**Product**
A battery-powered six-rotor drone that sprays crops from a 10 L tank.

**Who needs it**
- Spraying contractors and farm co-operatives, who buy through machinery dealers.
- They treat small, steep or wet fields where a tractor can't go, and carry the drone in a van.

**Work targets**
- Carries 10 L (10 kg) of pesticide mixed with water.
- Hovers for 10 minutes with a full tank.
- Sprays at least 1.8 L/min at 3 bar.
- Total thrust at least twice the take-off weight, for gusts.
- Flies rows by itself on satellite position and compass.

**Size and mass**
- Take-off mass under 25 kg, the limit of its aviation class.
- At most 2.1 m across, ready to fly.
- Packed: at most 650 mm across and 650 mm high, standing by itself.
- At least 75 mm clear of the ground, for stubble and clods.

**Handling**
- Set up and packed by hand, without tools.
- Battery changed and tank refilled by hand between flights.
- The workshop can take the tank off for washing or replacement.

**Must fit**
- The battery that customers already own: 12 cells, 44.4 V, 14 Ah, 120 x 272 x 60 mm, 4.15 kg, AS150 plug.

**Environment**
- Outdoors, in spray drift and wet crops, in air up to 40 °C, all day with short stops.

**Volume, cost and making**
- 1,000 a year.
- A mid-priced product: cost matters, but not ahead of reliability.
- We have an assembly hall and a general machine shop. Suppliers cover electronics, rubber, castings, composites, sheet metal, plastics of all kinds, motors and surface treatment.

# The design

**What has to be lifted**

1. **Loads.** I allow 13.25 kg for the aircraft with battery. With 10 kg of liquid it takes off at 23.25 kg, or 228 N: 38 N per rotor in hover. I size each rotor for 88 N, so six give 528 N, 2.3 times the weight. An arm therefore sees 88 N at its tip.

2. **Rotor size.** The motors stand 645 mm from the centre and so 645 mm apart. Propellers of 585 mm leave 60 mm between discs and span 1,875 mm. Using the full 2.1 m would allow 660 mm propellers at 720 mm radius and save about a tenth of the power. But the arms grow by 75 mm, and the packed height goes from 587 to 662 mm, over the limit.

3. **Power.** Ideal hover power is 38 N x 7.6 m/s = 290 W per rotor. At about 0.7 blade efficiency that is 410 W, or 1.0 N·m at 4,000 rpm. With electrical losses I plan on 3,100 W in all. The pack holds 44.4 x 14 = 622 Wh, which is 12 minutes to empty, or 10 with 15% left.

**Packing it small**

4. **Arms fold down.** Swung sideways through 120°, an arm would still reach 430 mm from the centre, 860 mm across. If it folded up, thrust would try to fold it in flight. Folded down through 94°, thrust closes it: 88 N x 432 mm = 38 N·m presses the arm socket against the end of its stub. Two sprung pins per arm then carry only the arm's weight, and a finger and thumb press them in (2 to 5.5 N over 4.1 mm).

5. **Hinge.** The stop's reaction acts about 34 mm above the pivot, so the pivot pulls with 1.1 kN. In double shear the M6 bolt sees 20 MPa. Two 7.9 mm hollow pegs pass the pull from hinge block to stub at 14 MPa, before any clamp friction.

6. **Stand.** Each foot is a fork with 0.3 mm barbs, into which the folded tube snaps. The packed aircraft stands on its six motor guards. The blades fold in along the arms.

7. **Arm tube.** It is carbon, 25 x 23 mm. At the socket's mouth it carries 88 N x 380 mm = 33 N·m over 435 mm³, or 77 MPa.

**Wrapping 10 L round a battery**

8. **Tank.** A plain round tank between the legs, under the battery, would be 122 mm deep. Its liquid would hang about 70 mm lower and its legs would be longer. I wrap a lobed tank round hub, arms and battery instead. The liquid's centre lies 18 mm behind the axis and the pack's 52 mm in front: 180 against 216 kg·mm. The pump adds about 65 behind, so the three balance to within 2 mm at take-off mass.

9. **Legs carry the tank.** Each plugs into a hinge block and is held by a quarter-turn cam. The socket's heels bar the cam until the arm has folded 20°, so it can't open in flight. Slots in the toes take up the tank's shrinkage.

10. **Spray.** A boom would be one more thing to fold. Two nozzles of 1 L/min hang under opposite motors, in the downwash. The pump is rated at 3.5 L/min and 5 bar; 2 L/min at 3 bar is 10 W of hydraulic power, from a 45 W motor.

**Keeping six speed controllers cool**

11. **Place.** Inside the closed hub they would heat the electronics with about 30 W. I put each in a finned aluminium stub, against the roof of its bore. About 240 mm of outline over 59 mm of free length, less the cross cuts and screw seats, gives 13,000 mm². At 10 W/m²K, a loss of 8 W in hover would raise it by 62 K, to 102 °C in 40 °C air, close to the controller's limit of about 105 °C. I buy controllers that lose at most 5 W, though they may cost more: 5/8 x 62 = 39 K, or 79 °C, before the hinge block helps. That still burns a hand, so a slotted nylon guard stands over each stub, 3 mm above its fins. Its 4.5 mm slots let air through, but no fingertip. The tank screens the stubs from below, except the front two, which lie open to the battery bay. These are tapped below as well, and carry a second guard of the same kind in the 8 mm between stub and pack.

12. **Hub.** Two 2 mm aluminium rings hold the stubs. At peak thrust each stub loads each ring with about 50 N·m / 38 mm = 1.3 kN. Two 4 mm pins per ring and stub take it in shear and aim the arm.

**Motors in the spray**

13. **Direct drive.** A gearbox would need sealing and care. A 160 rpm/V outrunner reaches 7,100 rpm unloaded at 44.4 V. The 6,000 needed at peak leave 7 V for its resistance and the pack's sag at about 250 A. The thrust test must confirm that; if it doesn't, the winding needs more rpm/V. It is rated at 1.2 N·m against 1.0 in hover, and 2.3 N·m at peak. Two sealed 698 bearings carry the shaft. Its 13 mm head sits above the bell, so lift doesn't hang on a press fit. The crown is closed, and air leaves at the rim. At 6,000 rpm a blade's 34 g, centred 121 mm from the axis, pull with 1.6 kN. On an 8 mm sleeve a root 8.5 mm thick bears 24 MPa. I allow 25 MPa in warm, wet nylon; a 6.5 mm root would bear 31. The 4% left rests on my allowance and leaves out fatigue and the stress peak beside the hole, so warm, wet roots must be pulled and cycled before release.

**Current beside a compass**

14. **Leads.** Hover draws 3,100 / 44.4 = 70 A, through 16 mm² leads. Black crosses red inside the hub, so the loops before and behind the crossing oppose each other at the compass. The six feeds are twisted pairs. I estimate 2° of heading error, still to be tested.

15. **Other lines.** Motor wires plug into the controllers just inside the stubs' mouths, cross the fold and run inside the tubes. Spray hoses run outside, clipped to two arms. Pump and sensor cables part at round plugs beside the rear legs.

**Making 1,000 a year**

- Injection moulding, glass-filled nylon: hub tray, stub guards, hinge blocks and caps, sockets, latches, legs, motor mounts, covers, hose clips, blades. Most pieces come six or more to an aircraft, which pays for the moulds. They need draft, even walls and cored bosses; steel sleeves take the motor and hub screws' preload.
- Injection moulding, other plastics: ASA dome and battery tray, polypropylene caps and nozzle stems, polycarbonate lamp lenses.
- Rotational moulding: the polyethylene tank, with generous radii.
- Extrusion, then milling: stubs, with fins along the pull.
- Laser-cut aluminium: hub plates, deck, clamp plates, pump bracket.
- Turning and milling: motor bases, bells, shafts, rings, blade clamps, lock pins and bushes.
- Die-cut or moulded rubber and foam: seals.
- Coiled stainless wire: lock springs.
- Circuit boards from the electronics supplier: distribution board and lamp boards.
- Bought: stators, magnets, bearings, speed controllers, flight electronics, carbon tubes, pump, flow meter, nozzles, fittings, fasteners.

**Order of assembly**

1. Screw the controllers into the stubs and the guards onto them; pin and bolt the stubs between the two plates, with the tray below.
2. Fit the distribution board and its leads, except those of pump and sensors.
3. Build the motors, then the arms with their hinge blocks.
4. Plug in each arm's leads, push the grommet home, then clamp the block on its stub.
5. Fit legs, caps, battery tray and pump to the tank; raise it into the blocks, fit the latches, tighten the toe screws, then connect pump, sensors and hoses.
6. Fit deck, electronics, dome and, last, the blades.
7. Slide in the battery, strap it and plug it in.

For service, take out the battery, fold the arms past 20° but not into the feet, part plugs, antenna lead and hoses, cut the hose ties and open six latches; the airframe then lifts off the tank.

**Check against the brief**

- 10 L: about 10.4 L to the brim by estimate; to be tested on the first tank.
- 10 minutes: to be tested; it rests on 3,100 W.
- 1.8 L/min at 3 bar: 2 L/min by the nozzles' rating; to be tested, as the pump's ratings don't give its flow at 3 bar.
- Thrust twice the weight: 2.3 by design; to be tested.
- Flying rows: to be tested. The crossing of the battery leads must sit where drawn, so their cut lengths matter.
- Under 25 kg: not yet shown. 23.25 kg is 7% under, but rests on the mass I allow; the pieces' masses must be added up and the first aircraft must be weighed.
- 2.1 m across: met, 1,875 mm.
- Packed 650 x 650 mm: met, about 560 mm across and 587 high. It stands by itself.
- 75 mm clearance: met, 86 mm under the sump elbow.
- Set-up without tools: met by two people, not yet by one. Folded motors reach 207 mm below the feet, so the aircraft must be lifted or hung while it is folded. To free both hands it needs a packing stand that keeps the feet over 207 mm up, clear of motors and nozzles; its shape must be worked out.
- Battery and refill by hand: met; catch, strap, plug and screw cap.
- Tank removal: met, with the hose ties cut.
- Customer's battery: the plug suits it, and at its nominal size the pack has about 0.9 mm of play across, 0.5 along and 1.2 above. Packs in use vary and swell, so a sample of them must be measured and the tray's room set to suit.
- Wet use: to be tested.
- 40 °C: to be tested. The stub's skin alone gives 79 °C, if air moves freely in the narrow flutes. The heat test, with the guards on and flight after flight as in a full day, must show that enough air gets through, and that motors and hub stay within their limits.
- 1,000 a year: met by the processes chosen; it takes four tanks a working day, and 32 stub guards, the most needed from any one plastics mould.
- Cost: not costed; moulds, bought pieces and labour must be priced before release.

Weak spots still open: the fork's horns work near their strain limit, so the barbs may need dressing; snapping sample feet on and off many times must settle it. Hinge cheeks, leg toes and blade roots are thick enough to show sink. In a root it can hide a void, so sample roots must be sawn through, and the blades need an overspeed test.

The gravest is a miss. The battery plug is the only isolator; there is no stop button on the aircraft, only a disarm switch on the radio. The hub needs an arming switch that blocks all six throttle signals during handling, and whose failure can't stop a rotor in flight. That need is missed: the blocking circuit, and a sealed place for the switch within reach, must be worked out.

**What the model still lacks**

The model that follows has neither the arming switch nor the packing stand. The switch holds up its release; the stand holds up only delivery.

design.py (build123d, millimetres) builds the pieces and their assembly, and ends with product, the parts list, where each made piece names the folder of its shop programs. Its other words: bodies: what moves as one, the first standing still; joins: how the copies of a body hold; joints: a tree, each at 0 in the pose drawn; stops: copies that meet at the end of a range; springs: their two ends; order: each copy with the way it comes from, and how far; show: about six seconds of the product at work; limbs: a latch, tab or flap that bends as part of its piece; carries: the load of its use; yearly: how many are made in a year; spec: the ratings, loads, sizes and flows of such a product; drives: what moves each axis; tools: tool points with their payload; balances: it walks, flies, swims or balances; harnesses: wires and cables with their ends, holds and runs, cut to length; tolerances: datums, sizes and fits that matter, by piece. Part 1 of 4:

FILE: design.py
"""Six-rotor crop sprayer with a 10 L tank, folding arms and folding blades."""

import functools
import math

from build123d import *


# Layout. Heights count from the plane of the arms; along an arm x points outward and y across it.
ARMS = 6
ARM_STEP = 360 // ARMS
ARM_Z = 300
ROTOR_R = 645
NOZZLE_ARMS = (0, 3)
FRONT_ARMS = (4, 5)  # their stubs pass over the battery
DIAGONALS = (30, 150, 210, 330)
DRAFT = 1
SLOPE = math.tan(math.radians(DRAFT))
SPLIT = 0.2  # each half of a clamp stands this far from the middle, and grips as the screws draw it shut
M3_CLEAR, M4_CLEAR, M4_CLOSE = 3.4, 4.5, 4.3
M3_INSERT, M4_INSERT = (4, 5), (8, 10)  # outside, length
INSERT_NOSE = 2.5
M4_WASHER, M6_WASHER = (9, 4.3, 0.8), (12, 6.4, 1.6)  # outside, bore, thickness
LIMITER_D, LIMITER_BORE, LIMITER_PRESS = 6, 4.2, 0.07  # steel sleeves that take an M4 screw's preload past the plastic

# Hub
DOME_R, DOME_H, DOME_WALL, DOME_SKIRT = 97, 80, 2, 8
DOME_VENT_D, DOME_VENT_ANGLE, DOME_VENT_RISE = 4, 113, 38  # the barometer's way to the outside air
LIP_R, LIP_TOP, LIP_END, DOME_SCREW_R = 22, 21, 99, 99.5
SEAL_WIDE, SEAL_HIGH, SEAL_SQUEEZE, LEDGE_R = 3, 3, 1, 93.3  # foam between the tray's rim and a ledge in the dome
CUFF_X, CUFF_LEN, CUFF_T, CUFF_GRIP, CUFF_ROOM = 89.5, 6.5, 1.8, 0.15, 1.45  # rubber round each stub
TRAY_R, TRAY_TOP, TRAY_WALL, TRAY_FLOOR, KEEPER_H = 94.6, -1, 2, 2.5, 2.3
PLATE_OUT, PLATE_IN, PLATE_T = 88, 60, 2
HUB_SCREWS_R, HUB_PINS_R, HUB_PIN_D = (71, 83), (65, 77), 4  # two pins in each plate aim the arm and take its moment in shear
BOARD_R, BOARD_T, BOARD_Z, BOARD_SCREW_R = 57, 2, -13, 51
DECK_R, DECK_T, STANDOFF_R, STANDOFF_H = 64, 1.5, 71, 20
DECK_SLOT, DECK_SLOTS = (26, 14), ((0, 50), (-36, -36))
LEAD_Z, LEAD_D, CABLE_D, LEAD_GRIP, COAX_GRIP, LEAD_ANGLES = -13.8, 6, 3.7, 3.2, 1.2, (73, 107, 133)  # sensor, pump and antenna leads
MAIN_LEAD_D, MAIN_LEAD_GRIP, MAIN_LEAD_ANGLES = 9.5, 7, (274, 266)
MAIN_PAD_X, MAIN_PAD_Y, MAIN_PAD_HOLE = 7, -41, 6  # each pad lies on the other side of the middle from its lead's grommet
TWIST_Y, TWIST_Z = -64, (-8.5, -1)  # here black crosses over red, so that the loops before and behind cancel at the compass
CONTROL_NETS = ("M3", "M4", "M5", "PUMP", "VSENSE", "GND", "+5V", "FLOW", "LEVEL", "M6", "M1", "M2")
SENSOR_NETS = ("GND", "+5VS", "+5VS", "FLOW", "LEVEL", "GND")

# Stub: a finned extrusion that holds and cools the speed controller
STUB_START, STUB_END, STUB_D, STUB_FLAT = 61, 200, 38, 18
STUB_BORE, STUB_BORE_DROP, LAND_W, LAND_Z = 35, 2.2, 13, 12.5
ROOF_Z, ROOF_T, ROOF_ROUND = 5.5, 1.5, 4  # the speed controller lies under the bore's roof, and the fins stand on it
SPINE_W, FLUTES, FLUTE_W, FIN_T, FIN_ROUND = 8, 4, 2.3, 1, 0.4  # the flutes lie on each side of the spine, which takes the hub's screws
FLUTES_Y = [(SPINE_W + FLUTE_W) / 2 + n * (FLUTE_W + FIN_T) for n in range(FLUTES)]
NICK_X, NICK_W, NICK_Z = range(114, 145, 6), 2, 10.5
SPINE_THREADS = {3: (6, 2.5, 7.5), 4: (8, 3.3, 10)}  # depth of the thread, tap drill, its depth
PEG_X, PEG_D, PEG_H, PEG_CORE = (-35, -15), 8, 4, 3.5  # they hold the hinge block against the pivot's pull
ESC_X, ESC_SIZE = 141, (72, 22, 17)  # its sockets lie within a finger's reach of the stub's mouth
ESC_SCREWS = [(r, side * sum(FLUTES_Y[:2]) / 2) for r in (110, 148) for side in (-1, 1)]
ESC_SLEEVE, ESC_SEAT_D, ESC_SEAT_Z = (5, 3.2, 10), 6, ROOF_Z + ROOF_T - 0.1  # each screw bears on a sleeve that stands in a spot face on the roof
HOOD_X, HOOD_HALF, HOOD_TOP, HOOD_WALL, HOOD_SCREWS_R = (105, 154), 23.5, 23, 2, (120, 139)  # the guard between dome and hinge block
HOOD_SLOTS_X, HOOD_SLOT_W, HOOD_STRIP, HOOD_RAIL = range(112, 148, 7), 4.5, 5, 5  # the slots leave a strip along the top and a rail along each side
GROMMETS_X, GROMMET_T, GROMMET_GRIP, GROMMET_HOLE, GROMMET_Z = (86, 195.5), 4, 0.35, 6.5, ROOF_Z - 7.5
TRAY_BOTTOM = -STUB_FLAT - PLATE_T - TRAY_FLOOR
DECK_Z = STUB_FLAT + PLATE_T + STANDOFF_H

# Hinge; x counts from the end of the stub
BLOCK_LEN, BLOCK_R = 45, 22
LUG_X, LUG_Y, LUG_D, LUG_H, CAP_SEAT = (-39, -13), 23.5, 9.5, 10, 6.5
INNER_LUG_H, INNER_LUG_HOLE, INNER_LUG_ROUND = 8, 6.5, 2.5  # the block's inner lugs hang in the tank's groove, clear of its flanks
CHEEK_IN, CHEEK_OUT, CHEEK_WEB, CHEEK_TOP, CHEEK_LOW, CHEEK_FRONT, CHEEK_CREST = 16, 22.5, 18, 29.5, -26, 22, 17
CHEEK_DRAFTS = (0.7, 1.2)  # of the inner face, above and below its parting line
RAMP_LEN, RAMP_DEEP, RAMP_LOW = 3, 2.5, 13  # the lead-in that presses each lock pin back as the arm comes up
PIVOT_X, PIVOT_Z, PIVOT_D, PIVOT_SEAT, PIVOT_FLATS = 13, -17, 6, 20.7, 10
FOLD = 94
LOCK_X, LOCK_Z, LOCK_D, LOCK_BORE, LOCK_STROKE = 10, 22, 5, 7, 4.1
NOSE_LEN, NOSE_ANGLE, NOSE_R = 1.8, 50, 0.5  # pressed flush with its scoop, the pin leaves only this blunt cone in the cheek
LOCK_FLOOR, LOCK_COLLAR, LOCK_BUSH = 1, 1.2, 3.5
SPRING_D, SPRING_WIRE, SPRING_FREE = 5.6, 0.5, 12.5
SOCKET_HALF, SOCKET_D, SOCKET_END, TUBE_START = 15.7, 31, 65, 24
COLLAR_Y = SOCKET_HALF - LOCK_BUSH
SPRING_LEN = COLLAR_Y - LOCK_COLLAR - LOCK_FLOOR
BUSH_D, BUSH_LEN, BUSH_FLANGE, BUSH_SEAT = 8, 5, 12, 15
RIB_Y, RIB_T = 7, 2.4
CORINGS = ((3.6, 10, LOCK_X - 6, LOCK_Z - 4), (3.6, 10, LOCK_X + 6, LOCK_Z - 4), (2.4, 14.5, PIVOT_X + 5.7, PIVOT_Z + 4))  # d, depth, x, z
PINCH_X, PINCH_Z, PINCH_HALF, PINCH_SEAT, PINCH_NOTCH, SLIT = (36, 56), -19.5, 8.5, 3.5, 9, 1.6
DOWEL_X, DOWEL_SEAT = 58, 20.5
BOX_HALF, BOX_ROOT, BOX_LOW, DRAIN_D, DRAIN_X = 11.3, -9, -38, 2, -24
BOX_WALL, BOX_PLAY, BOX_CORNER, BLOCK_FILLET = 3, 0.35, 1.5, 1  # the leg's socket, and the roots of the block's other walls
SADDLE_CORE_X, SADDLE_CORE_Y, SADDLE_CORE_W, SADDLE_CORE_Z = (-12, -3), 7.3, 2.8, -19.3  # corings where those walls meet under the stub
CAM_X, CAM_Z, CAM_R, CAM_HUB_R, CAM_FLAT, CAM_PIN, LATCH_TURN = -3, -32, 5.5, 4, 2.1, 2.5, 90  # the cam bites 3 mm into the leg
LATCH_HALF, LEVER_IN, WING_TIP = CHEEK_IN - 0.2, BOX_HALF + 0.5, 30
LATCH_WASHER = (7.5, 2.7, 0.15, 0.65)  # outside, bore, sheet, height; 1 high when free, it presses with 10 N
TAIL_H, HEEL_R, HEEL_ARC, LATCH_FREE = 12, 12.3, (170, 35), 20  # the socket's heels bar the latch's tails until the arm is folded this far

# Leg; x counts from the end of the stub
LEG_TOP, LEG_IN, LEG_OUT, LEG_HALF = -22.5, -30, -5.5, 8
ANKLE_IN, ANKLE_OUT, KNEE_Z = -18, -4, -150
ANKLE = ((ANKLE_IN + ANKLE_OUT) / 2, 0, -ARM_Z)
LEG_RAIL, LEG_WALL, LEG_RIB, LEG_WEB = 3.4, 2.8, 1.6, 2.4
LEG_FILLET, LEG_LEAD_IN = LEG_WEB / 4, 1
CROSS_STAGGER = 0.8  # the crosses end beside the rungs, so that three ribs don't meet in a lump
LATTICE_TOP, CROSSES, ZIGZAGS = -41, 5, 12
TOE_X, TOE_Z, TOE_T, TOE_SCREW_R = -51, -117, 17, 156
TOE_FLOAT = 1.5  # each way, for the tank's shrinkage; the toe screws are tightened with the legs latched
NOTCH_RUN_OUT = -43  # below the cam the leg's notch runs out, so that the latch can be put in
FOOT_HALF, FOOT_HEEL, FOOT_TIP, FOOT_H = 16.5, -23, 17, 9
FORK_BARB, FORK_BARB_D, FORK_BARB_X = 0.3, 16, 14.5  # the folded tube snaps in behind one on each horn of the foot

# Arm; x counts from the motor's axis
TUBE_D, TUBE_BORE, TUBE_PAST = 25, 23, 27
MOUNT_D, MOUNT_H, MOUNT_WALL, MOUNT_SLEEVE = 53, 14.5, 2.4, -36
MOTOR_HOLES, WIRE_X, WIRE_D = (24, 34), -20, 9
GUARD_R, GUARD_T, GUARD_H, GUARD_ARC, SPOKES, SPOKE_W = 57.5, 2.6, 12, 200, (-86, -36, 36, 86), 8
TUBE_PEG_D, TUBE_PEGS_X, LAMP_HOLE_X = 5, (-5, 7), -72
MOUNT_SQUEEZE = 0.3  # the halves close this far on the tube; then the screws are tight on their sleeves
LAMP_D, LAMP_LEN, LAMP_WALL, LAMP_BOARD_D, LAMP_BOARD_BORE, LAMP_BOARD_T = 40, 14, 1.6, 37.6, 25.6, 1
CLIP_R, CLIP_W, CLIP_SCREWS_Y, CLIP_H, HOSE_Y, HOSE_D = 358, 9, (26, -18.5), 5.5, 18, 6
STEM_D, STEM_FLANGE, STEM_EDGE, STEM_END, INLET_X, INLET_Z, INLET_CORE = 20, 5, 5.5, -42, -13, -26.5, 4.6
G14, G14_PITCH, G14_CORE, G14_DEEP = 13.16, 1.337, 11.8, 9.5  # ISO 228 G1/4

# Motor, 6215; z counts from the underside of its base
BELL_D, BELL_UNDER, BELL_TOP, RING_LOW, RING_TOP, RING_BORE = 70, 29, 36, 4, 29.5, 67.4
FAN_SLOTS, FAN_W, FAN_R, FAN_TOP = 10, 10, 21, 32.5  # channels under the closed crown fling the cooling air out at the rim
AIR_INLETS, AIR_INLET_D, AIR_INLET_R = 12, 5, 27  # it comes in through the base and passes between the coils
BASE_D, BASE_T, POST_D, POST_TOP = 62, 6, 26, 27
STATOR_D, STATOR_Z, STATOR_H, SLOTS, MAGNETS, AIR_GAP = 62, 10.5, 15, 24, 28, 0.5
SHAFT_D, BEARING_D, BEARING_W, BEARINGS_Z = 8, 19, 6, (3, 21)  # 698 bearings
SHAFT_SEAT_D, SHAFT_HEAD_D = 10, 13  # lift presses the bell against the shaft's head
CIRCLIP_GROOVE, CIRCLIP_T, WAVE_H = 7.6, 0.8, 1  # DIN 471 8 x 0.8
SHAFT_PRESS, BELL_PRESS, BEARING_FIT, JOURNAL_PRESS = 0.03, 0.05, 0.01, 0.004  # the journal is ground to k5
BELL_HOLLOW = STATOR_D / 2 + 0.8

# Propeller, 23 x 8.8 inch
PROP_D, PROP_PITCH, BLADE_PIVOT, BLADE_FOLD = 585, 224, 28, 94
ROOT_R, ROOT_T = 11, 8.5  # thick enough for the blade's pull on its sleeve
SLEEVE_D, WASHER_D, WASHER_T, SHIM_T = 8, 18, 0.5, 0.2  # the screw is tight on the sleeve
DISC_D, DISC_T, DISC_H = 16, 0.4, 0.65  # two disc springs, 0.9 high when free, press each root with 130 N
CLAMP_T, CLAMP_HALF, CLAMP_WALL, CLAMP_WALL_H, CLAMP_SCREW_X, CLAMP_PLATE_T = 6, 12, 3, 6, 11.5, 3
CLAMP_END, CLAMP_WAIST = 9, 6
CLAMP_GAP = ROOT_T + 2 * WASHER_T + SHIM_T + 2 * DISC_H
CLAMP_Z = MOUNT_H + BELL_TOP
BLADE_Z = CLAMP_Z + CLAMP_T + WASHER_T + ROOT_T / 2
CLAMP_STOP = BLADE_PIVOT - (ROOT_R - CLAMP_HALF * math.cos(math.radians(BLADE_FOLD))) / math.sin(math.radians(BLADE_FOLD))
BLADE_ROWS = [  # from the pivot, to the leading edge, to the trailing edge, thickness, edge land, rise, share of the pitch
    (14, ROOT_R, ROOT_R, 8.3, 4.4, 0, 0), (22, 11.5, 12, 7.3, 2.8, 0.2, 0.2), (34, 13.5, 16.5, 5.8, 1.2, 1, 0.6), (50, 16, 25, 4.5, 0.9, 2, 0.85),
    (72, 18, 29, 4.2, 0.9, 2, 0.95), (105, 18, 27, 3.7, 0.9, 1.5, 1), (145, 17, 23, 3.2, 0.9, 1, 1), (185, 15, 19, 2.7, 0.9, 0.5, 1),
    (220, 13, 14, 2.2, 0.9, 0, 1), (245, 10, 10, 1.9, 0.9, 0, 1), (258, 7, 8, 1.6, 0.9, 0, 1), (PROP_D / 2 - BLADE_PIVOT, 3, 6, 1.3, 0.9, 0, 1)]

# Tank
TANK_R, TANK_EQUATOR, TANK_RISE, TANK_DROP, TANK_FULLNESS = 205, -58, 84, 105, 2.12  # a full ellipse, as deep as 10 L and their air room need
TANK_WALL = 2.5
WELL_R, WELL_Z, WELL_RIM, LOBE_EDGE, BAY_EDGE, BLEND = 96, -40, 11, 9, 3.5, 3
GROOVE_R, GROOVE_Z, GROOVE_HALF, GROOVE_FLARE, GROOVE_BEND = 168, -26, 18, 24, 36
BAY_HALF, BAY_Z, BAY_END = 64.5, -91, 88
GUTTER_R, GUTTER_DEEP, GUTTER_END = 30, 7, -140
NOTCH_HALF, NOTCH_END = 10.2, 146.5
FILLER_Y, FILLER_D, FILLER_SHOULDER, FILLER_TOP, FILLER_BORE = 151, 54, 22, 42, 40  # upright neck
SUMP_D, SUMP_LOW, SUMP_BORE = 90, -178, 72
NECK_PITCH, NECK_TURNS, RIDGE_H, RIDGE_TIP, RIDGE_FLANK, RIDGE_START = 5, 2, 2.5, 1.5, 15, -15.8
CAP_PLAY = 0.5  # a neck that is 1% over or under its size still turns, and holds by 1.5 mm
CAP_GROOVE, CAP_GROOVE_START = 2.2, RIDGE_START + CAP_PLAY * math.tan(math.radians(RIDGE_FLANK))
CAP_RELIEF, CAP_RUN_OUT = (-7, -2), 3  # the groove under the gasket's seat, and the 45 degree flank on which the thread ends
VENT_R, VENT_D, VENT_TOP, VENT_BORE, VENT_GRIP, VENT_HOLE = 119, 10, 31, 5.5, 6, 2
FLOAT_D, FLOAT_ROOM, FLOAT_LIFT = 6.35, (7.2, 5.8), 1.2  # a 1/4 inch ball and its chamber
CAP_WALL, CAP_DEEP, CAP_RIM, FILLER_RIBS = 2.5, 19.5, 2, 8
GASKET_T, GASKET_W, GASKET_SQUEEZE = 4, 3.2, 0.7  # 40 Shore A, so that a hand shuts the caps
CAP_SEAT_GAP = GASKET_T - GASKET_SQUEEZE
FILLER_CAP_Z, SUMP_CAP_Z = FILLER_TOP + CAP_SEAT_GAP, SUMP_LOW - CAP_SEAT_GAP
SUMP_BOSS, SENSOR_X, SENSOR_D = 5, -22, 8
PROBE_D, PROBE_LEN, STRAINER_H = 6.5, 39, 43  # the sensor's prism stands in the strainer, and falls dry with 0.2 L left

# Battery and its tray
PACK_W, PACK_H, PACK_FRONT, PACK_BACK, PACK_STEP, PACK_PLUG_X = 120, 60, -188, 84, 20, 40
RUNNER_X, RUNNER_H, BATTERY_TRAY_T, BATTERY_TRAY_H = 24, 3, 2, 30
BATTERY_TRAY_FILLET = 1.5  # between floor and walls; outside it is one wall more
PACK_Z = BAY_Z + BATTERY_TRAY_T + RUNNER_H
TRAY_SCREWS = [(x, y) for x in (-40, 40) for y in (-100, 50)]
TONGUE_W, TONGUE_T, TONGUE_LEN, TONGUE_Z, TONGUE_BARB, TONGUE_RAMP, TONGUE_TURN = 30, 3, 44, 1.7, 4.2, 14, 6.5  # the catch
STRAP_Y, STRAP_W, STRAP_T, EAR_X, EAR_BAR = -158, 20, 1.2, 67.5, 4  # a strap keeps the pack down behind its catch

# Pump, on a bracket under the two rear toes
BRACKET_ARMS, BRACKET_T, BRACKET_IN, BRACKET_OUT, BRACKET_BACK = (1, 2), 3, 149.5, 162, 192
BRACKET_Z = TOE_Z - TOE_T - BRACKET_T
PUMP_Y, PUMP_DROP, PUMP_D, PUMP_HOLES, PUMP_PORTS_X, PUMP_PORT_DROP, PUMP_FACE = 170, 25, 46, (50, 28), (16, 42), 31, -22
METER_LEN, TEE_LEN = 44, 18
ANTENNA_R, ANTENNA_ANGLE, ANTENNA_LEN, ANTENNA_THREAD = 193, 130, 55, 11

# Avionics on the deck
PAD_T = 2
CONTROLLER_SIZE, POWER_SIZE, RADIO_SIZE, MODULE_X = (40, 56, 15), (24, 36, 11), (22, 36, 9), 42
GNSS_D, GNSS_H = 42, 11

UP = (Align.CENTER, Align.CENTER, Align.MIN)
X, Y, Z = Vector(1, 0, 0), Vector(0, 1, 0), Vector(0, 0, 1)
CUT, KEEP = Mode.SUBTRACT, Mode.INTERSECT
SIDES = (1, -1)


def polar(r, angle, z=0):
    return Vector(r * math.cos(math.radians(angle)), r * math.sin(math.radians(angle)), z)


def outline(*corners):
    """A flat outline through corners (u, v), or (u, v, radius) where they are rounded."""
    area = sum(a[0] * b[1] - a[1] * b[0] for a, b in zip(corners, corners[1:] + corners[:1]))
    with BuildSketch(mode=Mode.PRIVATE) as flat:
        Polygon(*[c[:2] for c in (corners if area > 0 else corners[::-1])], align=None)
        for u, v, radius in (c for c in corners if len(c) == 3):
            fillet(flat.vertices().sort_by_distance((u, v, 0))[0], radius)
    return flat.sketch


def oblong(u0, u1, v0, v1, radius=0):
    return outline(*[(u, v, radius) if radius else (u, v) for u, v in ((u0, v0), (u1, v0), (u1, v1), (u0, v1))])


def six_sides(flats):
    return outline(*[tuple(polar(flats / math.sqrt(3), 60 * k))[:2] for k in range(6)])


def pad(sketch, plane, depth, draft=0, both=False, mode=Mode.ADD):
    """Extrudes a sketch from a plane; it narrows by the draft on its way."""
    solids = [Solid.extrude_taper(f, Z * abs(depth), draft) if draft else Solid.extrude(f, Z * abs(depth)) for f in sketch.faces()]
    under = [s.mirror(Plane.XY) for s in solids]
    solids = [a.fuse(b) for a, b in zip(solids, under)] if both else solids if depth > 0 else under
    add([plane * s for s in solids], mode=mode)


def creases(part):
    """The edges at which faces don't run smoothly into each other."""
    normals = {}
    for face in part.faces():
        for edge in face.edges():
            normals.setdefault(edge, []).append(face.normal_at(edge @ 0.5))
    return [edge for edge, (first, *rest) in normals.items() if any(first.dot(other) < 0.99 for other in rest)]


def pocket(sketch, plane, depth, draft, radius, mode=CUT):
    """Sinks a sketch from a plane, and rounds the corners of its walls and its floor."""
    solids = [Solid.extrude_taper(f, Z * abs(depth), draft) for f in sketch.faces()]
    solids = [s.fillet(radius, [edge for edge in creases(s) if (edge @ 0.5).Z > radius]) for s in solids]
    add([plane * (s if depth > 0 else s.mirror(Plane.XY)) for s in solids], mode=mode)


def rod(d, at, along, length, draft=0, mode=Mode.ADD):
    """A round boss or hole of diameter d at its start; it narrows by the draft on its way."""
    plane, tip = Plane(at, z_dir=along), d / 2 - length * math.tan(math.radians(draft))
    add(Solid.make_cone(d / 2, tip, length, plane) if draft else Solid.make_cylinder(d / 2, length, plane), mode=mode)


def hole(d, at, along, length, draft=0):
    rod(d, at, along, length, draft, CUT)


def turned(*corners, at=(0, 0, 0), mode=Mode.ADD):
    """Revolves corners (r, z) about an upright axis."""
    add(Pos(at) * Solid.revolve(Plane.YZ * outline(*corners).face(), 360, Axis.Z), mode=mode)


def make_ring(outside, bore, height):
    with BuildPart() as ring:
        Cylinder(outside / 2, height, align=UP)
        Cylinder(bore / 2, height, align=UP, mode=CUT)
    return ring.part


# ---------------------------------------------------------------- hub

def stub_bore(grow=0):
    with BuildSketch(mode=Mode.PRIVATE) as bore:
        Circle(STUB_BORE / 2 + grow)
        with Locations((0, -STUB_BORE_DROP)):
            Circle(STUB_BORE / 2 + grow, mode=KEEP)
        split(bisect_by=Plane.XZ.offset(-ROOF_Z - grow))
        fillet(bore.vertices().group_by(Axis.Y)[-1], ROOF_ROUND + grow)
        with Locations((0, -LAND_Z - grow - 5)):
            RectangleRounded(LAND_W - 2 * grow, 10, 1, mode=CUT)
    return bore.sketch


def stub_skin(grow=0):
    with BuildSketch(mode=Mode.PRIVATE) as skin:
        Circle(STUB_D / 2 + grow)
        Rectangle(2 * STUB_D, 2 * (STUB_FLAT + grow), mode=KEEP)
    return skin.sketch


def fluted_skin(grow=0):
    with BuildSketch(mode=Mode.PRIVATE) as skin:
        add(stub_skin(grow))
        with Locations(*[(side * y, STUB_FLAT) for y in FLUTES_Y for side in SIDES]):
            SlotOverall(2 * (STUB_FLAT - ROOF_Z - ROOF_T - grow), FLUTE_W - 2 * grow, rotation=90, mode=CUT)
        fillet([tip for tip in skin.vertices() if tip.Y > ROOF_Z and math.isclose(Vector(tip).length, STUB_D / 2 + grow)], FIN_ROUND + grow)
    return skin.sketch


def stub_section():
    return fluted_skin() - stub_bore()


def make_stub():
    with BuildPart() as stub:
        pad(stub_section(), Plane.YZ, STUB_START - STUB_END)
        with BuildSketch(Plane.XY.offset(NICK_Z)):
            with Locations(*[(x - STUB_END, side * (FLUTES_Y[1] + 5)) for x in NICK_X for side in SIDES]):
                SlotCenterToCenter(10, NICK_W, rotation=90)
        extrude(amount=STUB_FLAT, mode=CUT)
        for d, r in ((3, DOME_SCREW_R), *[(3, r) for r in HOOD_SCREWS_R], *[(4, r) for r in HUB_SCREWS_R]):
            deep, core, drilled = SPINE_THREADS[d]
            hole(core, (r - STUB_END, 0, STUB_FLAT), -Z, drilled)
            hole(d, (r - STUB_END, 0, STUB_FLAT), -Z, deep)
        for r in HUB_SCREWS_R:
            hole(4, (r - STUB_END, 0, 0), -Z, STUB_FLAT)
        for r in HUB_PINS_R:
            hole(HUB_PIN_D, (r - STUB_END, 0, -STUB_FLAT), Z, 2 * STUB_FLAT)
        for r, y in ESC_SCREWS:
            hole(M3_CLEAR, (r - STUB_END, y, 0), Z, STUB_FLAT)
            hole(ESC_SEAT_D, (r - STUB_END, y, ESC_SEAT_Z), Z, STUB_FLAT)
        for x in PEG_X:
            hole(PEG_D, (x, 0, 0), -Z, STUB_FLAT)
    return stub.part


def make_front_stub():
    """It is tapped from below as well, for the guard between stub and battery."""
    with BuildPart() as stub:
        add(make_stub())
        for r in HOOD_SCREWS_R:
            hole(3, (r - STUB_END, 0, -STUB_FLAT), Z, STUB_FLAT - LAND_Z + 1)
    return stub.part


def make_stub_grommet():
    with BuildPart() as grommet:
        pad(stub_bore(GROMMET_GRIP), Plane.XY, GROMMET_T)
        hole(GROMMET_HOLE, (0, GROMMET_Z, 0), Z, GROMMET_T)
    return grommet.part


def make_stub_cuff():
    """It fills the stub's flutes and seals it in the doorways of tray and dome."""
    with BuildPart() as cuff:
        pad(stub_skin(CUFF_T - CUFF_GRIP) - fluted_skin(-CUFF_GRIP), Plane.XY, CUFF_LEN)
    return cuff.part


def hood_outline(inset=0):
    """The section of a stub's guard, or with an inset that of the room under it."""
    side = [(HOOD_HALF - inset, 0), (HOOD_HALF - inset - SLOPE * HOOD_TOP, HOOD_TOP - inset, 17 - inset)]  # so round that it also clears the tank's groove
    return outline(*side, *[(-y, *rest) for y, *rest in side[::-1]])


def make_stub_guard():
    """It keeps hands off the hot fins and lets air through; x counts from the hub's axis."""
    start, end = HOOD_X
    with BuildPart() as guard:
        pad(hood_outline(), Plane.YZ.offset(start), end - start)
        pad(oblong(start, end, -30, 30), Plane.XY.offset(SPLIT), HOOD_TOP, DRAFT, mode=KEEP)
        pad(hood_outline(HOOD_WALL), Plane.YZ.offset(start), end - start, mode=CUT)
        for r in HOOD_SCREWS_R:  # these bosses stand on the stub's spine
            rod(7, (r, 0, HOOD_TOP - 1), -Z, HOOD_TOP - 1 - STUB_FLAT, DRAFT)
            hole(M3_CLEAR, (r, 0, STUB_FLAT), Z, HOOD_TOP - STUB_FLAT)
        for x in HOOD_SLOTS_X:
            for side in SIDES:
                pad(oblong(x - HOOD_SLOT_W / 2, x + HOOD_SLOT_W / 2, side * HOOD_STRIP, side * (HOOD_HALF + 1), 1),
                    Plane.XY.offset(HOOD_TOP), HOOD_RAIL - HOOD_TOP, DRAFT, mode=CUT)
    return guard.part


HUB_PINS = [polar(r, k * ARM_STEP) for k in range(ARMS) for r in HUB_PINS_R]


def make_hub_plate(drilled=True):
    with BuildPart() as plate:
        with BuildSketch():
            Circle(PLATE_OUT)
            Circle(PLATE_IN, mode=CUT)
            for r in HUB_SCREWS_R:
                with PolarLocations(r, ARMS):
                    Circle(M4_CLOSE / 2, mode=CUT)
            with PolarLocations(STANDOFF_R, ARMS, start_angle=ARM_STEP / 2):
                Circle(M3_CLEAR / 2, mode=CUT)
            if drilled:
                with Locations(*HUB_PINS):
                    Circle(HUB_PIN_D / 2, mode=CUT)
        extrude(amount=PLATE_T)
    return plate.part


def tray_skin():
    foot = TRAY_R - SLOPE * (TRAY_TOP - TRAY_BOTTOM)
    return [(0, TRAY_BOTTOM), (foot, TRAY_BOTTOM, 2.5), (TRAY_R, TRAY_TOP)]


TRAY_HOLES = [(d, polar(TRAY_R, angle, LEAD_Z), polar(-1, angle), 5) for d, angles in ((MAIN_LEAD_D, MAIN_LEAD_ANGLES), (LEAD_D, LEAD_ANGLES)) for angle in angles]


def make_hub_tray(drilled=True):
    floor, inside = TRAY_BOTTOM + TRAY_FLOOR, TRAY_R - TRAY_WALL
    with BuildPart() as tray:
        turned(*tray_skin(), (inside, TRAY_TOP), (inside - SLOPE * (TRAY_TOP - floor), floor, 1), (0, floor))
        saddle = stub_skin(CUFF_ROOM)
        with PolarLocations(0, ARMS):
            pad(saddle, Plane.YZ.offset(PLATE_OUT - 2), 12, mode=CUT)
            for r in HUB_SCREWS_R:
                hole(LIMITER_D - LIMITER_PRESS, (r, 0, TRAY_BOTTOM), Z, TRAY_FLOOR)
        for angle in DIAGONALS:
            rod(8.4, polar(BOARD_SCREW_R, angle, floor), Z, BOARD_Z - floor, DRAFT)
            hole(M3_INSERT[0], polar(BOARD_SCREW_R, angle, BOARD_Z), -Z, BOARD_Z - floor)
        for side in SIDES:  # runners that keep the battery down
            pad(oblong(side * RUNNER_X - 1, side * RUNNER_X + 1, -85, 85), Plane.XY.offset(TRAY_BOTTOM), -KEEPER_H, 3)
        if drilled:
            for lead in TRAY_HOLES:
                hole(*lead)
    return tray.part


def dome_body(inset=0):
    r = DOME_R - inset
    with BuildPart(mode=Mode.PRIVATE) as body:
        with BuildSketch(Plane.YZ):
            with BuildLine():
                crown = EllipticalCenterArc((0, 0), r, DOME_H - inset, start_angle=1, arc_size=89)
                Polyline(crown @ 1, (0, -DOME_SKIRT), (r + 1.2 * SLOPE * DOME_SKIRT, -DOME_SKIRT), crown @ 0)
            make_face()
        revolve(axis=Axis.Z)
    return body.part


def arch(radius, top):
    """The outline of a doorway over a stub; its jambs spread downward."""
    with BuildSketch(mode=Mode.PRIVATE) as door:
        with BuildLine():
            bow = CenterArc((0, 0), radius, 3, 174)
            spread = (bow @ 0).X + ((bow @ 0).Y + DOME_SKIRT) * math.tan(math.radians(3))
            Polyline(bow @ 1, (-spread, -DOME_SKIRT), (spread, -DOME_SKIRT), bow @ 0)
        make_face()
        Rectangle(4 * radius, 2 * top, mode=KEEP)
    return door.sketch


def dome_skin():
    lip, tab = arch(LIP_R, LIP_TOP), oblong(DOME_R - 6, DOME_SCREW_R + 4.5, -4.5, 4.5, 3)
    with BuildPart(mode=Mode.PRIVATE) as collar:
        pad(lip, Plane.YZ.offset(PLATE_OUT), 15)
        pad(oblong(0, LIP_END, -30, 30), Plane.XY.offset(-DOME_SKIRT), 35, 2, mode=KEEP)
        pad(tab, Plane.XY.offset(STUB_FLAT), LIP_TOP - STUB_FLAT)
    with BuildPart(mode=Mode.PRIVATE) as skin:
        add(dome_body())
        with PolarLocations(0, ARMS):
            add(collar.part)
    return skin.part


def dome_door():
    """A doorway that clears the stub at the lip and, further in, takes its cuff."""
    with BuildPart(mode=Mode.PRIVATE) as door:
        pad(arch(STUB_D / 2 + CUFF_ROOM, STUB_FLAT + CUFF_ROOM), Plane.YZ.offset(PLATE_IN), DOME_R)
        pad(oblong(0, CUFF_X + CUFF_LEN + 0.7, -30, 30), Plane.XY.offset(-DOME_SKIRT), 35, DRAFT, mode=KEEP)
        pad(arch(STUB_D / 2 + 0.3, STUB_FLAT), Plane.YZ.offset(PLATE_IN), 2 * DOME_R)
    return door.part


def dome_vent_seat():
    """The vent's place on the outside of the dome, and the way out from there."""
    cos, sin, _ = polar(1, DOME_VENT_RISE)
    return polar(DOME_R * cos, DOME_VENT_ANGLE, DOME_H * sin), polar(DOME_H * cos, DOME_VENT_ANGLE, DOME_R * sin).normalized()


def make_dome(drilled=True):
    ledge, door = TRAY_TOP + SEAL_HIGH - SEAL_SQUEEZE, dome_door()
    with BuildPart(mode=Mode.PRIVATE) as room:
        add(dome_body(DOME_WALL))
        turned((LEDGE_R, ledge), (DOME_R, ledge), (DOME_R, DOME_H), (LEDGE_R - SLOPE * DOME_H, DOME_H), mode=CUT)
    with BuildPart() as dome:
        add(dome_skin())
        add(room.part, mode=CUT)
        with PolarLocations(0, ARMS):
            add(door, mode=CUT)
            hole(M3_CLEAR, (DOME_SCREW_R, 0, 0), Z, LIP_TOP)
        if drilled:
            at, out = dome_vent_seat()
            hole(DOME_VENT_D, at + out, -out, 2 * DOME_WALL)
    return dome.part


def make_dome_seal():
    """One of six strips on the tray's rim; its ends butt on the cuffs of two stubs."""
    r, half = DOME_R - DOME_WALL - 0.2, STUB_D / 2 + CUFF_ROOM - 0.3
    with BuildPart() as seal:
        with BuildSketch():
            Circle(r)
            Circle(r - SEAL_WIDE, mode=CUT)
            add(outline((2 * half, 0), *[tuple(X * 2 * half + polar(DOME_R, side * ARM_STEP / 2))[:2] for side in SIDES]), mode=KEEP)
        extrude(amount=SEAL_HIGH)
    return seal.part


def make_deck():
    with BuildPart() as deck:
        with BuildSketch() as flat:
            Circle(DECK_R)
            for angle in DIAGONALS:
                with Locations(polar(STANDOFF_R - 10, angle)):
                    SlotCenterToCenter(20, 11, rotation=angle)
            with Locations(*[polar(STANDOFF_R, angle) for angle in DIAGONALS]):
                Circle(M3_CLEAR / 2, mode=CUT)
            with Locations(*DECK_SLOTS):
                SlotOverall(*DECK_SLOT, mode=CUT)
        extrude(amount=DECK_T)
    return deck.part


def make_distribution_board():
    with BuildPart() as board:
        Cylinder(BOARD_R, BOARD_T, align=UP)
        for angle in DIAGONALS:
            hole(3.2, polar(BOARD_SCREW_R, angle), Z, BOARD_T)
        for side in SIDES:
            hole(MAIN_PAD_HOLE, (side * MAIN_PAD_X, MAIN_PAD_Y, 0), Z, BOARD_T)
    return board.part


# ---------------------------------------------------------------- hinge

INNER_LUGS, OUTER_LUGS = ([(x, side * LUG_Y) for side in SIDES] for x in LUG_X)
LUGS = INNER_LUGS + OUTER_LUGS


def across(y):
    """The upright plane along the arm at y; a positive depth runs toward -y."""
    return Plane.XZ.offset(-y)


def cheek_recess(side):
    """The finger scoop round the lock pin, a pocket behind it, and the seat of the pivot's nut or the trap for its head."""
    scoop = outline((LOCK_X - 7, LOCK_Z + 5.2, 4), (LOCK_X - 7, -9, 1.5), (LOCK_X + 8.5, -9, 1.5), (LOCK_X + 8.5, 2, 20), (LOCK_X + 4.6, LOCK_Z + 5.2, 5))
    with BuildPart(mode=Mode.PRIVATE) as recess:
        pocket(scoop + oblong(-6.5, 4.5, CHEEK_LOW + 2, -11.4, 1.5), across(side * (CHEEK_OUT + 1)), side * (CHEEK_OUT + 1 - CHEEK_WEB), 3, BLOCK_FILLET, Mode.ADD)
        if side > 0:
            rod(13, (PIVOT_X, PIVOT_SEAT, PIVOT_Z), Y, CHEEK_OUT + 1 - PIVOT_SEAT)
        else:
            pad(Pos(PIVOT_X, PIVOT_Z) * six_sides(PIVOT_FLATS + 0.3), across(-PIVOT_SEAT), CHEEK_OUT + 1 - PIVOT_SEAT)
    return recess.part


BLOCK_HOLES = [(d, (x, -CHEEK_OUT, z), Y, 2 * CHEEK_OUT) for d, x, z in ((PIVOT_D, PIVOT_X, PIVOT_Z), (LOCK_D + 0.2, LOCK_X, LOCK_Z), (CAM_PIN, CAM_X, CAM_Z))]
DRAINS = [(DRAIN_D, (DRAIN_X, side * (BOX_HALF + 0.2), CAM_Z), Y * -side, 5) for side in SIDES]


def leg_head(play=0):
    """The plan of the leg where it plugs into the block, or with play that of its socket."""
    return oblong(LEG_IN - play, LEG_OUT + play, -LEG_HALF - play, LEG_HALF + play, BOX_CORNER)


def block_walls():
    """The plan of the leg's socket at its root, with the walls that tie it to the cheeks and stop the open latch."""
    lean = SLOPE * (BOX_ROOT - BOX_LOW)
    back, half, cheek = LEG_IN - BOX_PLAY - BOX_WALL - lean, BOX_HALF - 0.2 + lean, CHEEK_IN + 0.1
    stop, behind = CAM_X - 4.5, CAM_X - 8.5
    side = [(back, half, BOX_CORNER + BOX_WALL + lean), (behind, half, BOX_CORNER), (behind, cheek + 1.8, BOX_CORNER), (stop, cheek + 5.8),
            (stop + 2, cheek), (stop, cheek, BLOCK_FILLET - lean), (stop, half, BLOCK_FILLET - lean), (-0.4, half, 2)]
    return outline(*side, *[(x, -y, *rest) for x, y, *rest in side[::-1]])


def saddle_coring(side, grow=0):
    half, y = SADDLE_CORE_W / 2 + grow, side * SADDLE_CORE_Y
    return oblong(SADDLE_CORE_X[0] - grow, SADDLE_CORE_X[1] + grow, y - half, y + half)


def cheek_parting():
    """Start and way of the parting line on a cheek's inner face: it climbs from the stub's skin to the cheek's front."""
    start = Vector(0, CHEEK_IN, -math.sqrt((STUB_D / 2) ** 2 - CHEEK_IN ** 2))
    return start, Vector(CHEEK_FRONT, CHEEK_IN, -SPLIT) - start


def make_hinge_block(drilled=True):
    top, (start, climb) = Plane.XY.offset(-SPLIT), cheek_parting()
    above, below = (BLOCK_LEN * math.tan(math.radians(draft)) for draft in CHEEK_DRAFTS)
    lean = [0.7 * SLOPE * abs(z) for z in (CHEEK_TOP, BOX_LOW)]
    with BuildPart(mode=Mode.PRIVATE) as cheek:
        pad(outline((-9.4, -SPLIT), (0, -SPLIT), (lean[0], CHEEK_TOP, 4), (CHEEK_CREST, CHEEK_TOP, 7), (CHEEK_FRONT, -SPLIT), (CHEEK_FRONT - lean[0], CHEEK_LOW, 8.5),
                    (6, CHEEK_LOW), (4, BOX_LOW, 4), (-8.9, BOX_LOW)), across(CHEEK_OUT), CHEEK_OUT)
        pad(outline((0, BOX_LOW), (CHEEK_OUT - lean[1], BOX_LOW), (CHEEK_OUT, -SPLIT), (CHEEK_OUT - lean[0], CHEEK_TOP), (0, CHEEK_TOP)), Plane.YZ.offset(-15), 45, mode=KEEP)
        pad(outline((0, 0), (below, -BLOCK_LEN), (CHEEK_OUT, -BLOCK_LEN), (CHEEK_OUT, BLOCK_LEN), (above, BLOCK_LEN)),
            Plane(start, x_dir=Y, z_dir=climb).offset(-BLOCK_LEN), 2 * BLOCK_LEN, mode=KEEP)
        front = Plane((CHEEK_FRONT, CHEEK_IN + lean[0], -SPLIT), x_dir=Y, z_dir=(CHEEK_CREST - CHEEK_FRONT, 0, CHEEK_TOP + SPLIT))
        pad(outline((2 * RAMP_DEEP, -RAMP_LEN), (-RAMP_DEEP, 2 * RAMP_LEN), (-RAMP_DEEP, -RAMP_LEN)), front.offset(RAMP_LOW), CHEEK_TOP, mode=CUT)
    with BuildPart() as block:
        rod(2 * BLOCK_R, (0, 0, 0), -X, BLOCK_LEN)
        pad(oblong(-BLOCK_LEN, 0, -30, 30), top, -BLOCK_R, DRAFT, mode=KEEP)
        pad(oblong(*LUG_X, -LUG_Y - 2, LUG_Y + 2), top, -3, DRAFT)
        pad(oblong(-5, -0.6, -CHEEK_IN - 2, CHEEK_IN + 2), Plane.XY.offset(BOX_ROOT), CAM_Z + TAIL_H + 0.8 - BOX_ROOT, DRAFT)
        pad(block_walls(), Plane.XY.offset(BOX_ROOT), BOX_LOW - BOX_ROOT, DRAFT)
        add([cheek.part, cheek.part.mirror(Plane.XZ)])
        for x, y in INNER_LUGS:
            turned((0, 0), (LUG_D / 2, 0), (LUG_D / 2 - SLOPE * INNER_LUG_H, -INNER_LUG_H, INNER_LUG_ROUND), (0, -INNER_LUG_H), at=(x, y, -SPLIT))
            hole(M3_INSERT[0], (x, y, -SPLIT), -Z, INNER_LUG_HOLE)
        for x, y in OUTER_LUGS:
            rod(LUG_D, (x, y, -SPLIT), -Z, LUG_H + 0.5, DRAFT)
            hole(M3_INSERT[0], (x, y, -SPLIT), -Z, LUG_H - 2)
        pad(stub_skin(), Plane.YZ, -BLOCK_LEN - 1, mode=CUT)
        for x in PEG_X:
            turned((0, 0), (PEG_D / 2 - 0.05, 0), (PEG_D / 2 - 0.1, PEG_H - 0.6), (PEG_D / 2 - 0.7, PEG_H), (0, PEG_H), at=(x, 0, -STUB_FLAT))
            hole(PEG_CORE, (x, 0, PEG_H - STUB_FLAT), -Z, PEG_H + 1, DRAFT)
        pocket(leg_head(BOX_PLAY), Plane.XY.offset(BOX_LOW), LEG_TOP - BOX_LOW, 0.6, BLOCK_FILLET)
        pad(oblong(LEG_OUT - BOX_CORNER, 3, -LEG_HALF - BOX_PLAY, LEG_HALF + BOX_PLAY), Plane.XY.offset(BOX_LOW), CAM_Z + CAM_R + 0.25 - BOX_LOW, 0.6, mode=CUT)
        seat = CAM_HUB_R + 0.25
        pad(outline((CAM_X - seat - 0.2, BOX_LOW), (3, BOX_LOW), (3, CAM_Z + seat), (CAM_X - seat, CAM_Z + seat, CAM_HUB_R)), across(CHEEK_IN), 2 * CHEEK_IN, mode=CUT)
        for side in SIDES:
            add(cheek_recess(side), mode=CUT)
            pocket(saddle_coring(side), Plane.XY.offset(2 - STUB_FLAT), SADDLE_CORE_Z + STUB_FLAT - 2, DRAFT, BLOCK_FILLET)
        if drilled:
            for bore in BLOCK_HOLES + DRAINS:
                hole(*bore)
    return block.part


def make_hinge_cap():
    roof = [(BLOCK_R, SPLIT), (BLOCK_R - 0.8, 10, 12), (8, LIP_TOP + 0.5, 5)]
    with BuildPart() as cap:
        pad(outline(*roof, *[(-y, *rest) for y, *rest in roof[::-1]]), Plane.YZ, -BLOCK_LEN)
        pad(outline((-6.5, LIP_TOP), (-5, LIP_TOP + 2, 1), (5, LIP_TOP + 2, 1), (6.5, LIP_TOP)), Plane.YZ, -BLOCK_LEN)  # ridge
        pad(oblong(-BLOCK_LEN, -0.3, -30, 30), Plane.XY.offset(SPLIT), CHEEK_TOP, DRAFT, mode=KEEP)
        pad(oblong(*LUG_X, -LUG_Y - 2, LUG_Y + 2), Plane.XY.offset(SPLIT), 3, DRAFT)
        for x, y in LUGS:
            rod(LUG_D, (x, y, SPLIT), Z, LUG_H - SPLIT, DRAFT)
            hole(M3_CLEAR, (x, y, 0), Z, LUG_H)
            hole(6, (x, y, CAP_SEAT), Z, LUG_H, -DRAFT)
        pad(stub_skin(), Plane.YZ, -BLOCK_LEN - 1, mode=CUT)
    return cap.part


def socket_wire_way():
    """The room behind the tube, in which the wires bend as the arm folds."""
    with BuildPart(mode=Mode.PRIVATE) as way:
        pad(oblong(-12.2, 12.2, -10.5, 14.5, 5), Plane.YZ.offset(-1), 18.5, DRAFT)
        pad(oblong(-3, 3, STUB_FLAT + 0.5, LOCK_Z + 4, 1), Plane.YZ.offset(-1), 5.5, DRAFT)  # under this coring the back bears on the stub's spine
    return way.part


def socket_slit():
    with BuildPart(mode=Mode.PRIVATE) as slit:
        pad(oblong(TUBE_START + 4, SOCKET_END + 2, -SLIT / 2 - 0.2, SLIT / 2 + 0.2), Plane.XY.offset(PINCH_Z - 5), 13, DRAFT)
    return slit.part


def socket_heel():
    """Its face is round about the pivot, so the latch's push doesn't load the arm's lock."""
    with BuildSketch(mode=Mode.PRIVATE) as plan:
        with BuildLine():
            bow = CenterArc((PIVOT_X, PIVOT_Z), HEEL_R, *HEEL_ARC)
            Polyline(bow @ 1, (PIVOT_X - 5, PIVOT_Z - 4), (PIVOT_X - 5, PIVOT_Z + 9), (PIVOT_X - 9, PIVOT_Z + 9), bow @ 0)
        make_face()
    with BuildPart(mode=Mode.PRIVATE) as heel:
        pad(plan.sketch, across(LEVER_IN - 0.2), LEVER_IN - 0.2 - SOCKET_HALF, 0.6)
        pad(oblong(-LEVER_IN, LEVER_IN, BOX_LOW, 0), Plane.YZ, 10, DRAFT, mode=CUT)
    return heel.part

def make_arm_socket(drilled=True):
    knuckle, front = PIVOT_Z - 8.5, CHEEK_FRONT - 0.5
    with BuildPart() as socket:
        pad(outline((0, 4), (PIVOT_X - 8.5, -12), (PIVOT_X - 8.5, knuckle, 8), (front, knuckle, 8), (front, 0), (19, CHEEK_TOP - 0.5, 6), (0, CHEEK_TOP - 0.5, 8)),
            across(0), SOCKET_HALF, 0.6, both=True)
        add([socket_heel(), socket_heel().mirror(Plane.XZ)])
        pad(oblong(PINCH_X[0] - 5, SOCKET_END - 2, PINCH_Z - 4.5, -10, 2), across(0), PINCH_HALF, DRAFT, both=True)
        for side in SIDES:  # the notch between the two pinch lugs
            pad(Pos(sum(PINCH_X) / 2, PINCH_Z) * oblong(-PINCH_NOTCH / 2, PINCH_NOTCH / 2, -6, 12), across(side * PINCH_HALF), side * (PINCH_HALF - PINCH_SEAT), DRAFT, mode=CUT)
        rod(SOCKET_D, (18, 0, 0), X, SOCKET_END - 19.5)
        rod(SOCKET_D - 1.6, X * SOCKET_END, -X, 2)
        for side in SIDES:
            with BuildPart(mode=Mode.PRIVATE) as rib:
                pad(outline((16, 10), (DOWEL_X - 4, 10), (DOWEL_X - 4, 13), (16, CHEEK_TOP - 2)), across(side * RIB_Y + 2), 4)
                pad(oblong(10, SOCKET_END, side * RIB_Y - RIB_T / 2 - 0.2, side * RIB_Y + RIB_T / 2 + 0.2), Plane.XY.offset(10), 20, DRAFT, mode=KEEP)
            add(rib.part)
        rod(8.4, (DOWEL_X, 0, 12), Z, DOWEL_SEAT - 12, 3)
        add(socket_wire_way(), mode=CUT)
        pad(oblong(LOCK_X + 5.6, TUBE_START, -3, 3), Plane.XY.offset(17), CHEEK_TOP, -DRAFT, mode=CUT)
        hole(TUBE_D - 0.4, X * SOCKET_END, -X, SOCKET_END - TUBE_START, 0.6)
        hole(TUBE_D + 1.2, X * SOCKET_END, -X, 1, 45)
        hole(21, X * TUBE_START, -X, 8, DRAFT)
        add(socket_slit(), mode=CUT)
        for x in PINCH_X:
            hole(M3_CLEAR, (x, -PINCH_HALF, PINCH_Z), Y, 2 * PINCH_HALF)
            hole(5.9, (x, -PINCH_SEAT, PINCH_Z), -Y, PINCH_HALF - PINCH_SEAT, -DRAFT)
            pad(Pos(x, PINCH_Z) * six_sides(5.7), across(PINCH_SEAT), PINCH_SEAT - PINCH_HALF, -DRAFT, mode=CUT)
        hole(3, (DOWEL_X, 0, DOWEL_SEAT), -Z, DOWEL_SEAT - TUBE_D / 2 - 2, DRAFT)
        for side in SIDES:
            hole(BUSH_FLANGE + 0.5, (PIVOT_X, side * BUSH_SEAT, PIVOT_Z), Y * side, 2)
            hole(BUSH_D - 0.4, (PIVOT_X, side * BUSH_SEAT, PIVOT_Z), Y * -side, BUSH_SEAT, 0.6)
            hole(LOCK_BORE, (LOCK_X, side * COLLAR_Y, LOCK_Z), Y * side, LOCK_BUSH)
            hole(LOCK_BORE, (LOCK_X, side * COLLAR_Y, LOCK_Z), Y * -side, COLLAR_Y - LOCK_FLOOR, 0.6)
            for d, depth, x, z in CORINGS:
                hole(d, (x, side * SOCKET_HALF, z), Y * -side, depth, DRAFT)
        if drilled:
            hole(TUBE_D, X * TUBE_START, X, SOCKET_END)
            hole(TUBE_D, X * TUBE_START, -X, 2, 59)
            hole(BUSH_D, (PIVOT_X, -SOCKET_HALF, PIVOT_Z), Y, 2 * SOCKET_HALF)
            hole(4, (DOWEL_X, 0, 0), Z, DOWEL_SEAT)
    return socket.part


def lock_pin_profile():
    """(r, z) from the nose to the tail; z = 0 is the face of the collar that rests on the bush."""
    r, nose, tail = LOCK_D / 2 - 0.04, LOCK_BUSH + LOCK_STROKE, LOCK_STROKE - SPRING_LEN - LOCK_COLLAR
    return [(0, nose), (r - NOSE_LEN * math.tan(math.radians(NOSE_ANGLE)), nose, NOSE_R), (r, nose - NOSE_LEN), (r, 0),
            (LOCK_BORE / 2 - 0.2, 0), (LOCK_BORE / 2 - 0.2, -LOCK_COLLAR), (2, -LOCK_COLLAR), (2, tail), (0, tail)]


def make_lock_pin():
    with BuildPart() as pin:
        turned(*lock_pin_profile())
    return pin.part


def lock_bush_profile():
    r = LOCK_BORE / 2 + 0.04
    return [(LOCK_D / 2, LOCK_BUSH), (r - 0.3, LOCK_BUSH), (r, LOCK_BUSH - 0.6), (r, 0), (LOCK_D / 2, 0)]


def make_lock_bush():
    with BuildPart() as bush:
        turned(*lock_bush_profile())
    return bush.part


def make_lock_spring():
    return make_ring(SPRING_D, SPRING_D - 2 * SPRING_WIRE, SPRING_LEN)


def latch_channel():
    """The groove in the cam's flat, into which the pins are punched to take the latch out."""
    half = CAM_PIN / 2 + 0.35
    with BuildPart(mode=Mode.PRIVATE) as channel:
        pad(oblong(-half, half, 1 - LEG_HALF, LEG_HALF - 1), Plane.XY.offset(-CAM_FLAT), CAM_FLAT + half, DRAFT)
    return channel.part


def make_leg_latch():
    """A quarter-turn cam with a finger wing and a tail at each end; its flat lets the leg pass."""
    half, stop = LATCH_HALF, CHEEK_LOW - CAM_Z
    with BuildPart(mode=Mode.PRIVATE) as wing:
        pad(outline((11, 0), (13, -5, 1), (20, -7.5, 2), (WING_TIP, 0), (22, stop - 1, 2), (13.5, stop)), across(CHEEK_OUT), CHEEK_OUT)
        pad(outline((CHEEK_IN + 0.4, 0), (CHEEK_IN + 0.6, -8), (CHEEK_IN + 3, -8), (CHEEK_OUT - 1, 0), (CHEEK_OUT - 1, 1.3), (CHEEK_IN + 3, 8), (CHEEK_IN + 0.6, 8)),
            Plane.YZ, WING_TIP + 2, mode=KEEP)
    with BuildPart(mode=Mode.PRIVATE) as lever:
        pad(outline((0, -3), (4, -5), (7, -5), (10, -2.8), (15.5, -2.8), (16, 0), (15.5, 2.8), (6.5, 2.8, 1), (3.6, TAIL_H, 0.5), (0.3, TAIL_H, 0.5), (0, 0)), across(half), half)
        pad(oblong(-1, 18, LEVER_IN, half - 0.1), Plane.XY, TAIL_H + 1, DRAFT, both=True, mode=KEEP)
        pad(oblong(11.5, 15.5, half - 2, half + 2), Plane.XY, 2.5, DRAFT, both=True)
        add(wing.part)
    with BuildPart(mode=Mode.PRIVATE) as cam:
        rod(2 * CAM_R, (0, -half, 0), Y, 2 * half)
        pad(oblong(-7, 7, 0.2 - LEG_HALF, LEG_HALF - 0.2), Plane.XY, 7, DRAFT, both=True, mode=KEEP)
    with BuildPart() as latch:
        rod(2 * CAM_HUB_R, (0, -half, 0), Y, 2 * half)
        pad(oblong(-6, 6, -half, half), Plane.XY, 6, DRAFT, both=True, mode=KEEP)
        add(cam.part)
        pad(oblong(-6, 6, -LEG_HALF - 0.8, LEG_HALF + 0.8), Plane.XY.offset(-CAM_FLAT), -CAM_R, mode=CUT)
        add([lever.part, lever.part.mirror(Plane.XZ)])
        add(latch_channel(), mode=CUT)
        hole(CAM_PIN + 0.3, Y * -half, Y, 2 * half)  # the pins are fast in the cheeks and run free here
    return latch.part


# ---------------------------------------------------------------- leg

def folded(x, z):
    """Where a point of the arm lies once the arm is folded."""
    turn, dx, dz = math.radians(FOLD), x - PIVOT_X, z - PIVOT_Z
    return Vector(PIVOT_X + dx * math.cos(turn) + dz * math.sin(turn), 0, PIVOT_Z - dx * math.sin(turn) + dz * math.cos(turn))


def leg_lattice():
    """The triangles between the ribs: crosses down to the knee, a zigzag below it."""
    edge, ankle = LEG_RAIL - LEG_RIB / 2, FOOT_H - ARM_Z

    def inner(z):
        return Vector(LEG_IN + edge + (ANKLE_IN - LEG_IN) * max(0, (KNEE_Z - z) / (KNEE_Z - ankle)), z)

    def outer(z):
        return Vector(LEG_OUT - edge + (ANKLE_OUT - LEG_OUT) * (BOX_LOW - z) / (BOX_LOW - ankle), z)

    cells, pitch = [], (LATTICE_TOP - KNEE_Z) / CROSSES
    for z in (LATTICE_TOP - k * pitch for k in range(CROSSES)):
        top, low = z - CROSS_STAGGER, z - pitch + CROSS_STAGGER
        ring = [inner(top), outer(top), outer(low), inner(low)]
        middle = (ring[0] + ring[2]) / 2
        rungs = [middle + (p - middle) * pitch / (top - low) for p in ring]
        cells += [(ends[k - 1], ends[k], middle) for k, ends in enumerate(2 * [ring, rungs])]
    pitch = (KNEE_Z - ankle - 1) / ZIGZAGS
    zigzag = [outer(KNEE_Z)] + [(outer if k % 2 else inner)(KNEE_Z - k * pitch) for k in range(ZIGZAGS + 1)] + [outer(ankle + 1)]
    cells += zip(zigzag, zigzag[1:], zigzag[2:])
    pockets = []
    for a, b, c in cells:
        sides = [(b - c).length, (c - a).length, (a - b).length]
        centre = (a * sides[0] + b * sides[1] + c * sides[2]) / sum(sides)
        shrink = 1 - LEG_RIB / 2 * sum(sides) / (b - a).cross(c - a).length
        pockets.append(outline(*[tuple(centre + (p - centre) * shrink)[:2] for p in (a, b, c)]).face())
    return Sketch(pockets)


def toe_slot(grow=0):
    r, x = M4_CLEAR / 2 + grow, TOE_SCREW_R - STUB_END
    return oblong(x - TOE_FLOAT - r, x + TOE_FLOAT + r, -r, r, r - 0.1)


def foot_fork():
    """The room in the foot that takes the folded tube. Clipped in here, the arms are a stand whose feet are the motor guards."""
    along = Plane(folded(0, 0), x_dir=folded(0, 1) - folded(0, 0), z_dir=folded(1, 0) - folded(0, 0))
    with BuildPart(mode=Mode.PRIVATE) as fork:
        pad(oblong(-TUBE_D / 2, 40, -TUBE_D / 2 - 0.1, TUBE_D / 2 + 0.1, TUBE_D / 2), along, ARM_Z + 20)
        for side in SIDES:
            hole(FORK_BARB_D, (FORK_BARB_X, side * ((TUBE_D + FORK_BARB_D) / 2 - FORK_BARB), -ARM_Z), Z, FOOT_H, -DRAFT)
    return fork.part


def foot_hollow():
    with BuildPart(mode=Mode.PRIVATE) as hollow:
        side = [(x, y, LEG_WEB / 2) for x, y in ((FOOT_HEEL + 3.5, 8.5), (2, FOOT_HALF - 2.7), (ANKLE_OUT - 1.5, 4))]
        pad(outline(*side, *[(x, -y, radius) for x, y, radius in side[::-1]]), Plane.XY.offset(-ARM_Z), FOOT_H, 3)
        turned((0, -1), (36, -1), (0, FOOT_H - 1), at=ANKLE, mode=KEEP)
        fillet([edge for edge in creases(hollow.part) if (edge @ 0.5).Z > 1 - ARM_Z], LEG_FILLET)
    return hollow.part


def head_trim():
    """What the leg's head gives up to the round corners of its socket, and for a lead-in all round."""
    with BuildPart(mode=Mode.PRIVATE) as head:
        pad(leg_head(0.1), Plane.XY.offset(BOX_LOW - 1), LEG_TOP + 0.1 - BOX_LOW + 1)
        chamfer(head.faces().sort_by(Axis.Z)[-1].edges(), LEG_LEAD_IN + 0.2)
    with BuildPart(mode=Mode.PRIVATE) as trim:
        pad(leg_head(2), Plane.XY.offset(BOX_LOW - 0.5), -BOX_LOW)
        add(head.part, mode=CUT)
    return trim.part
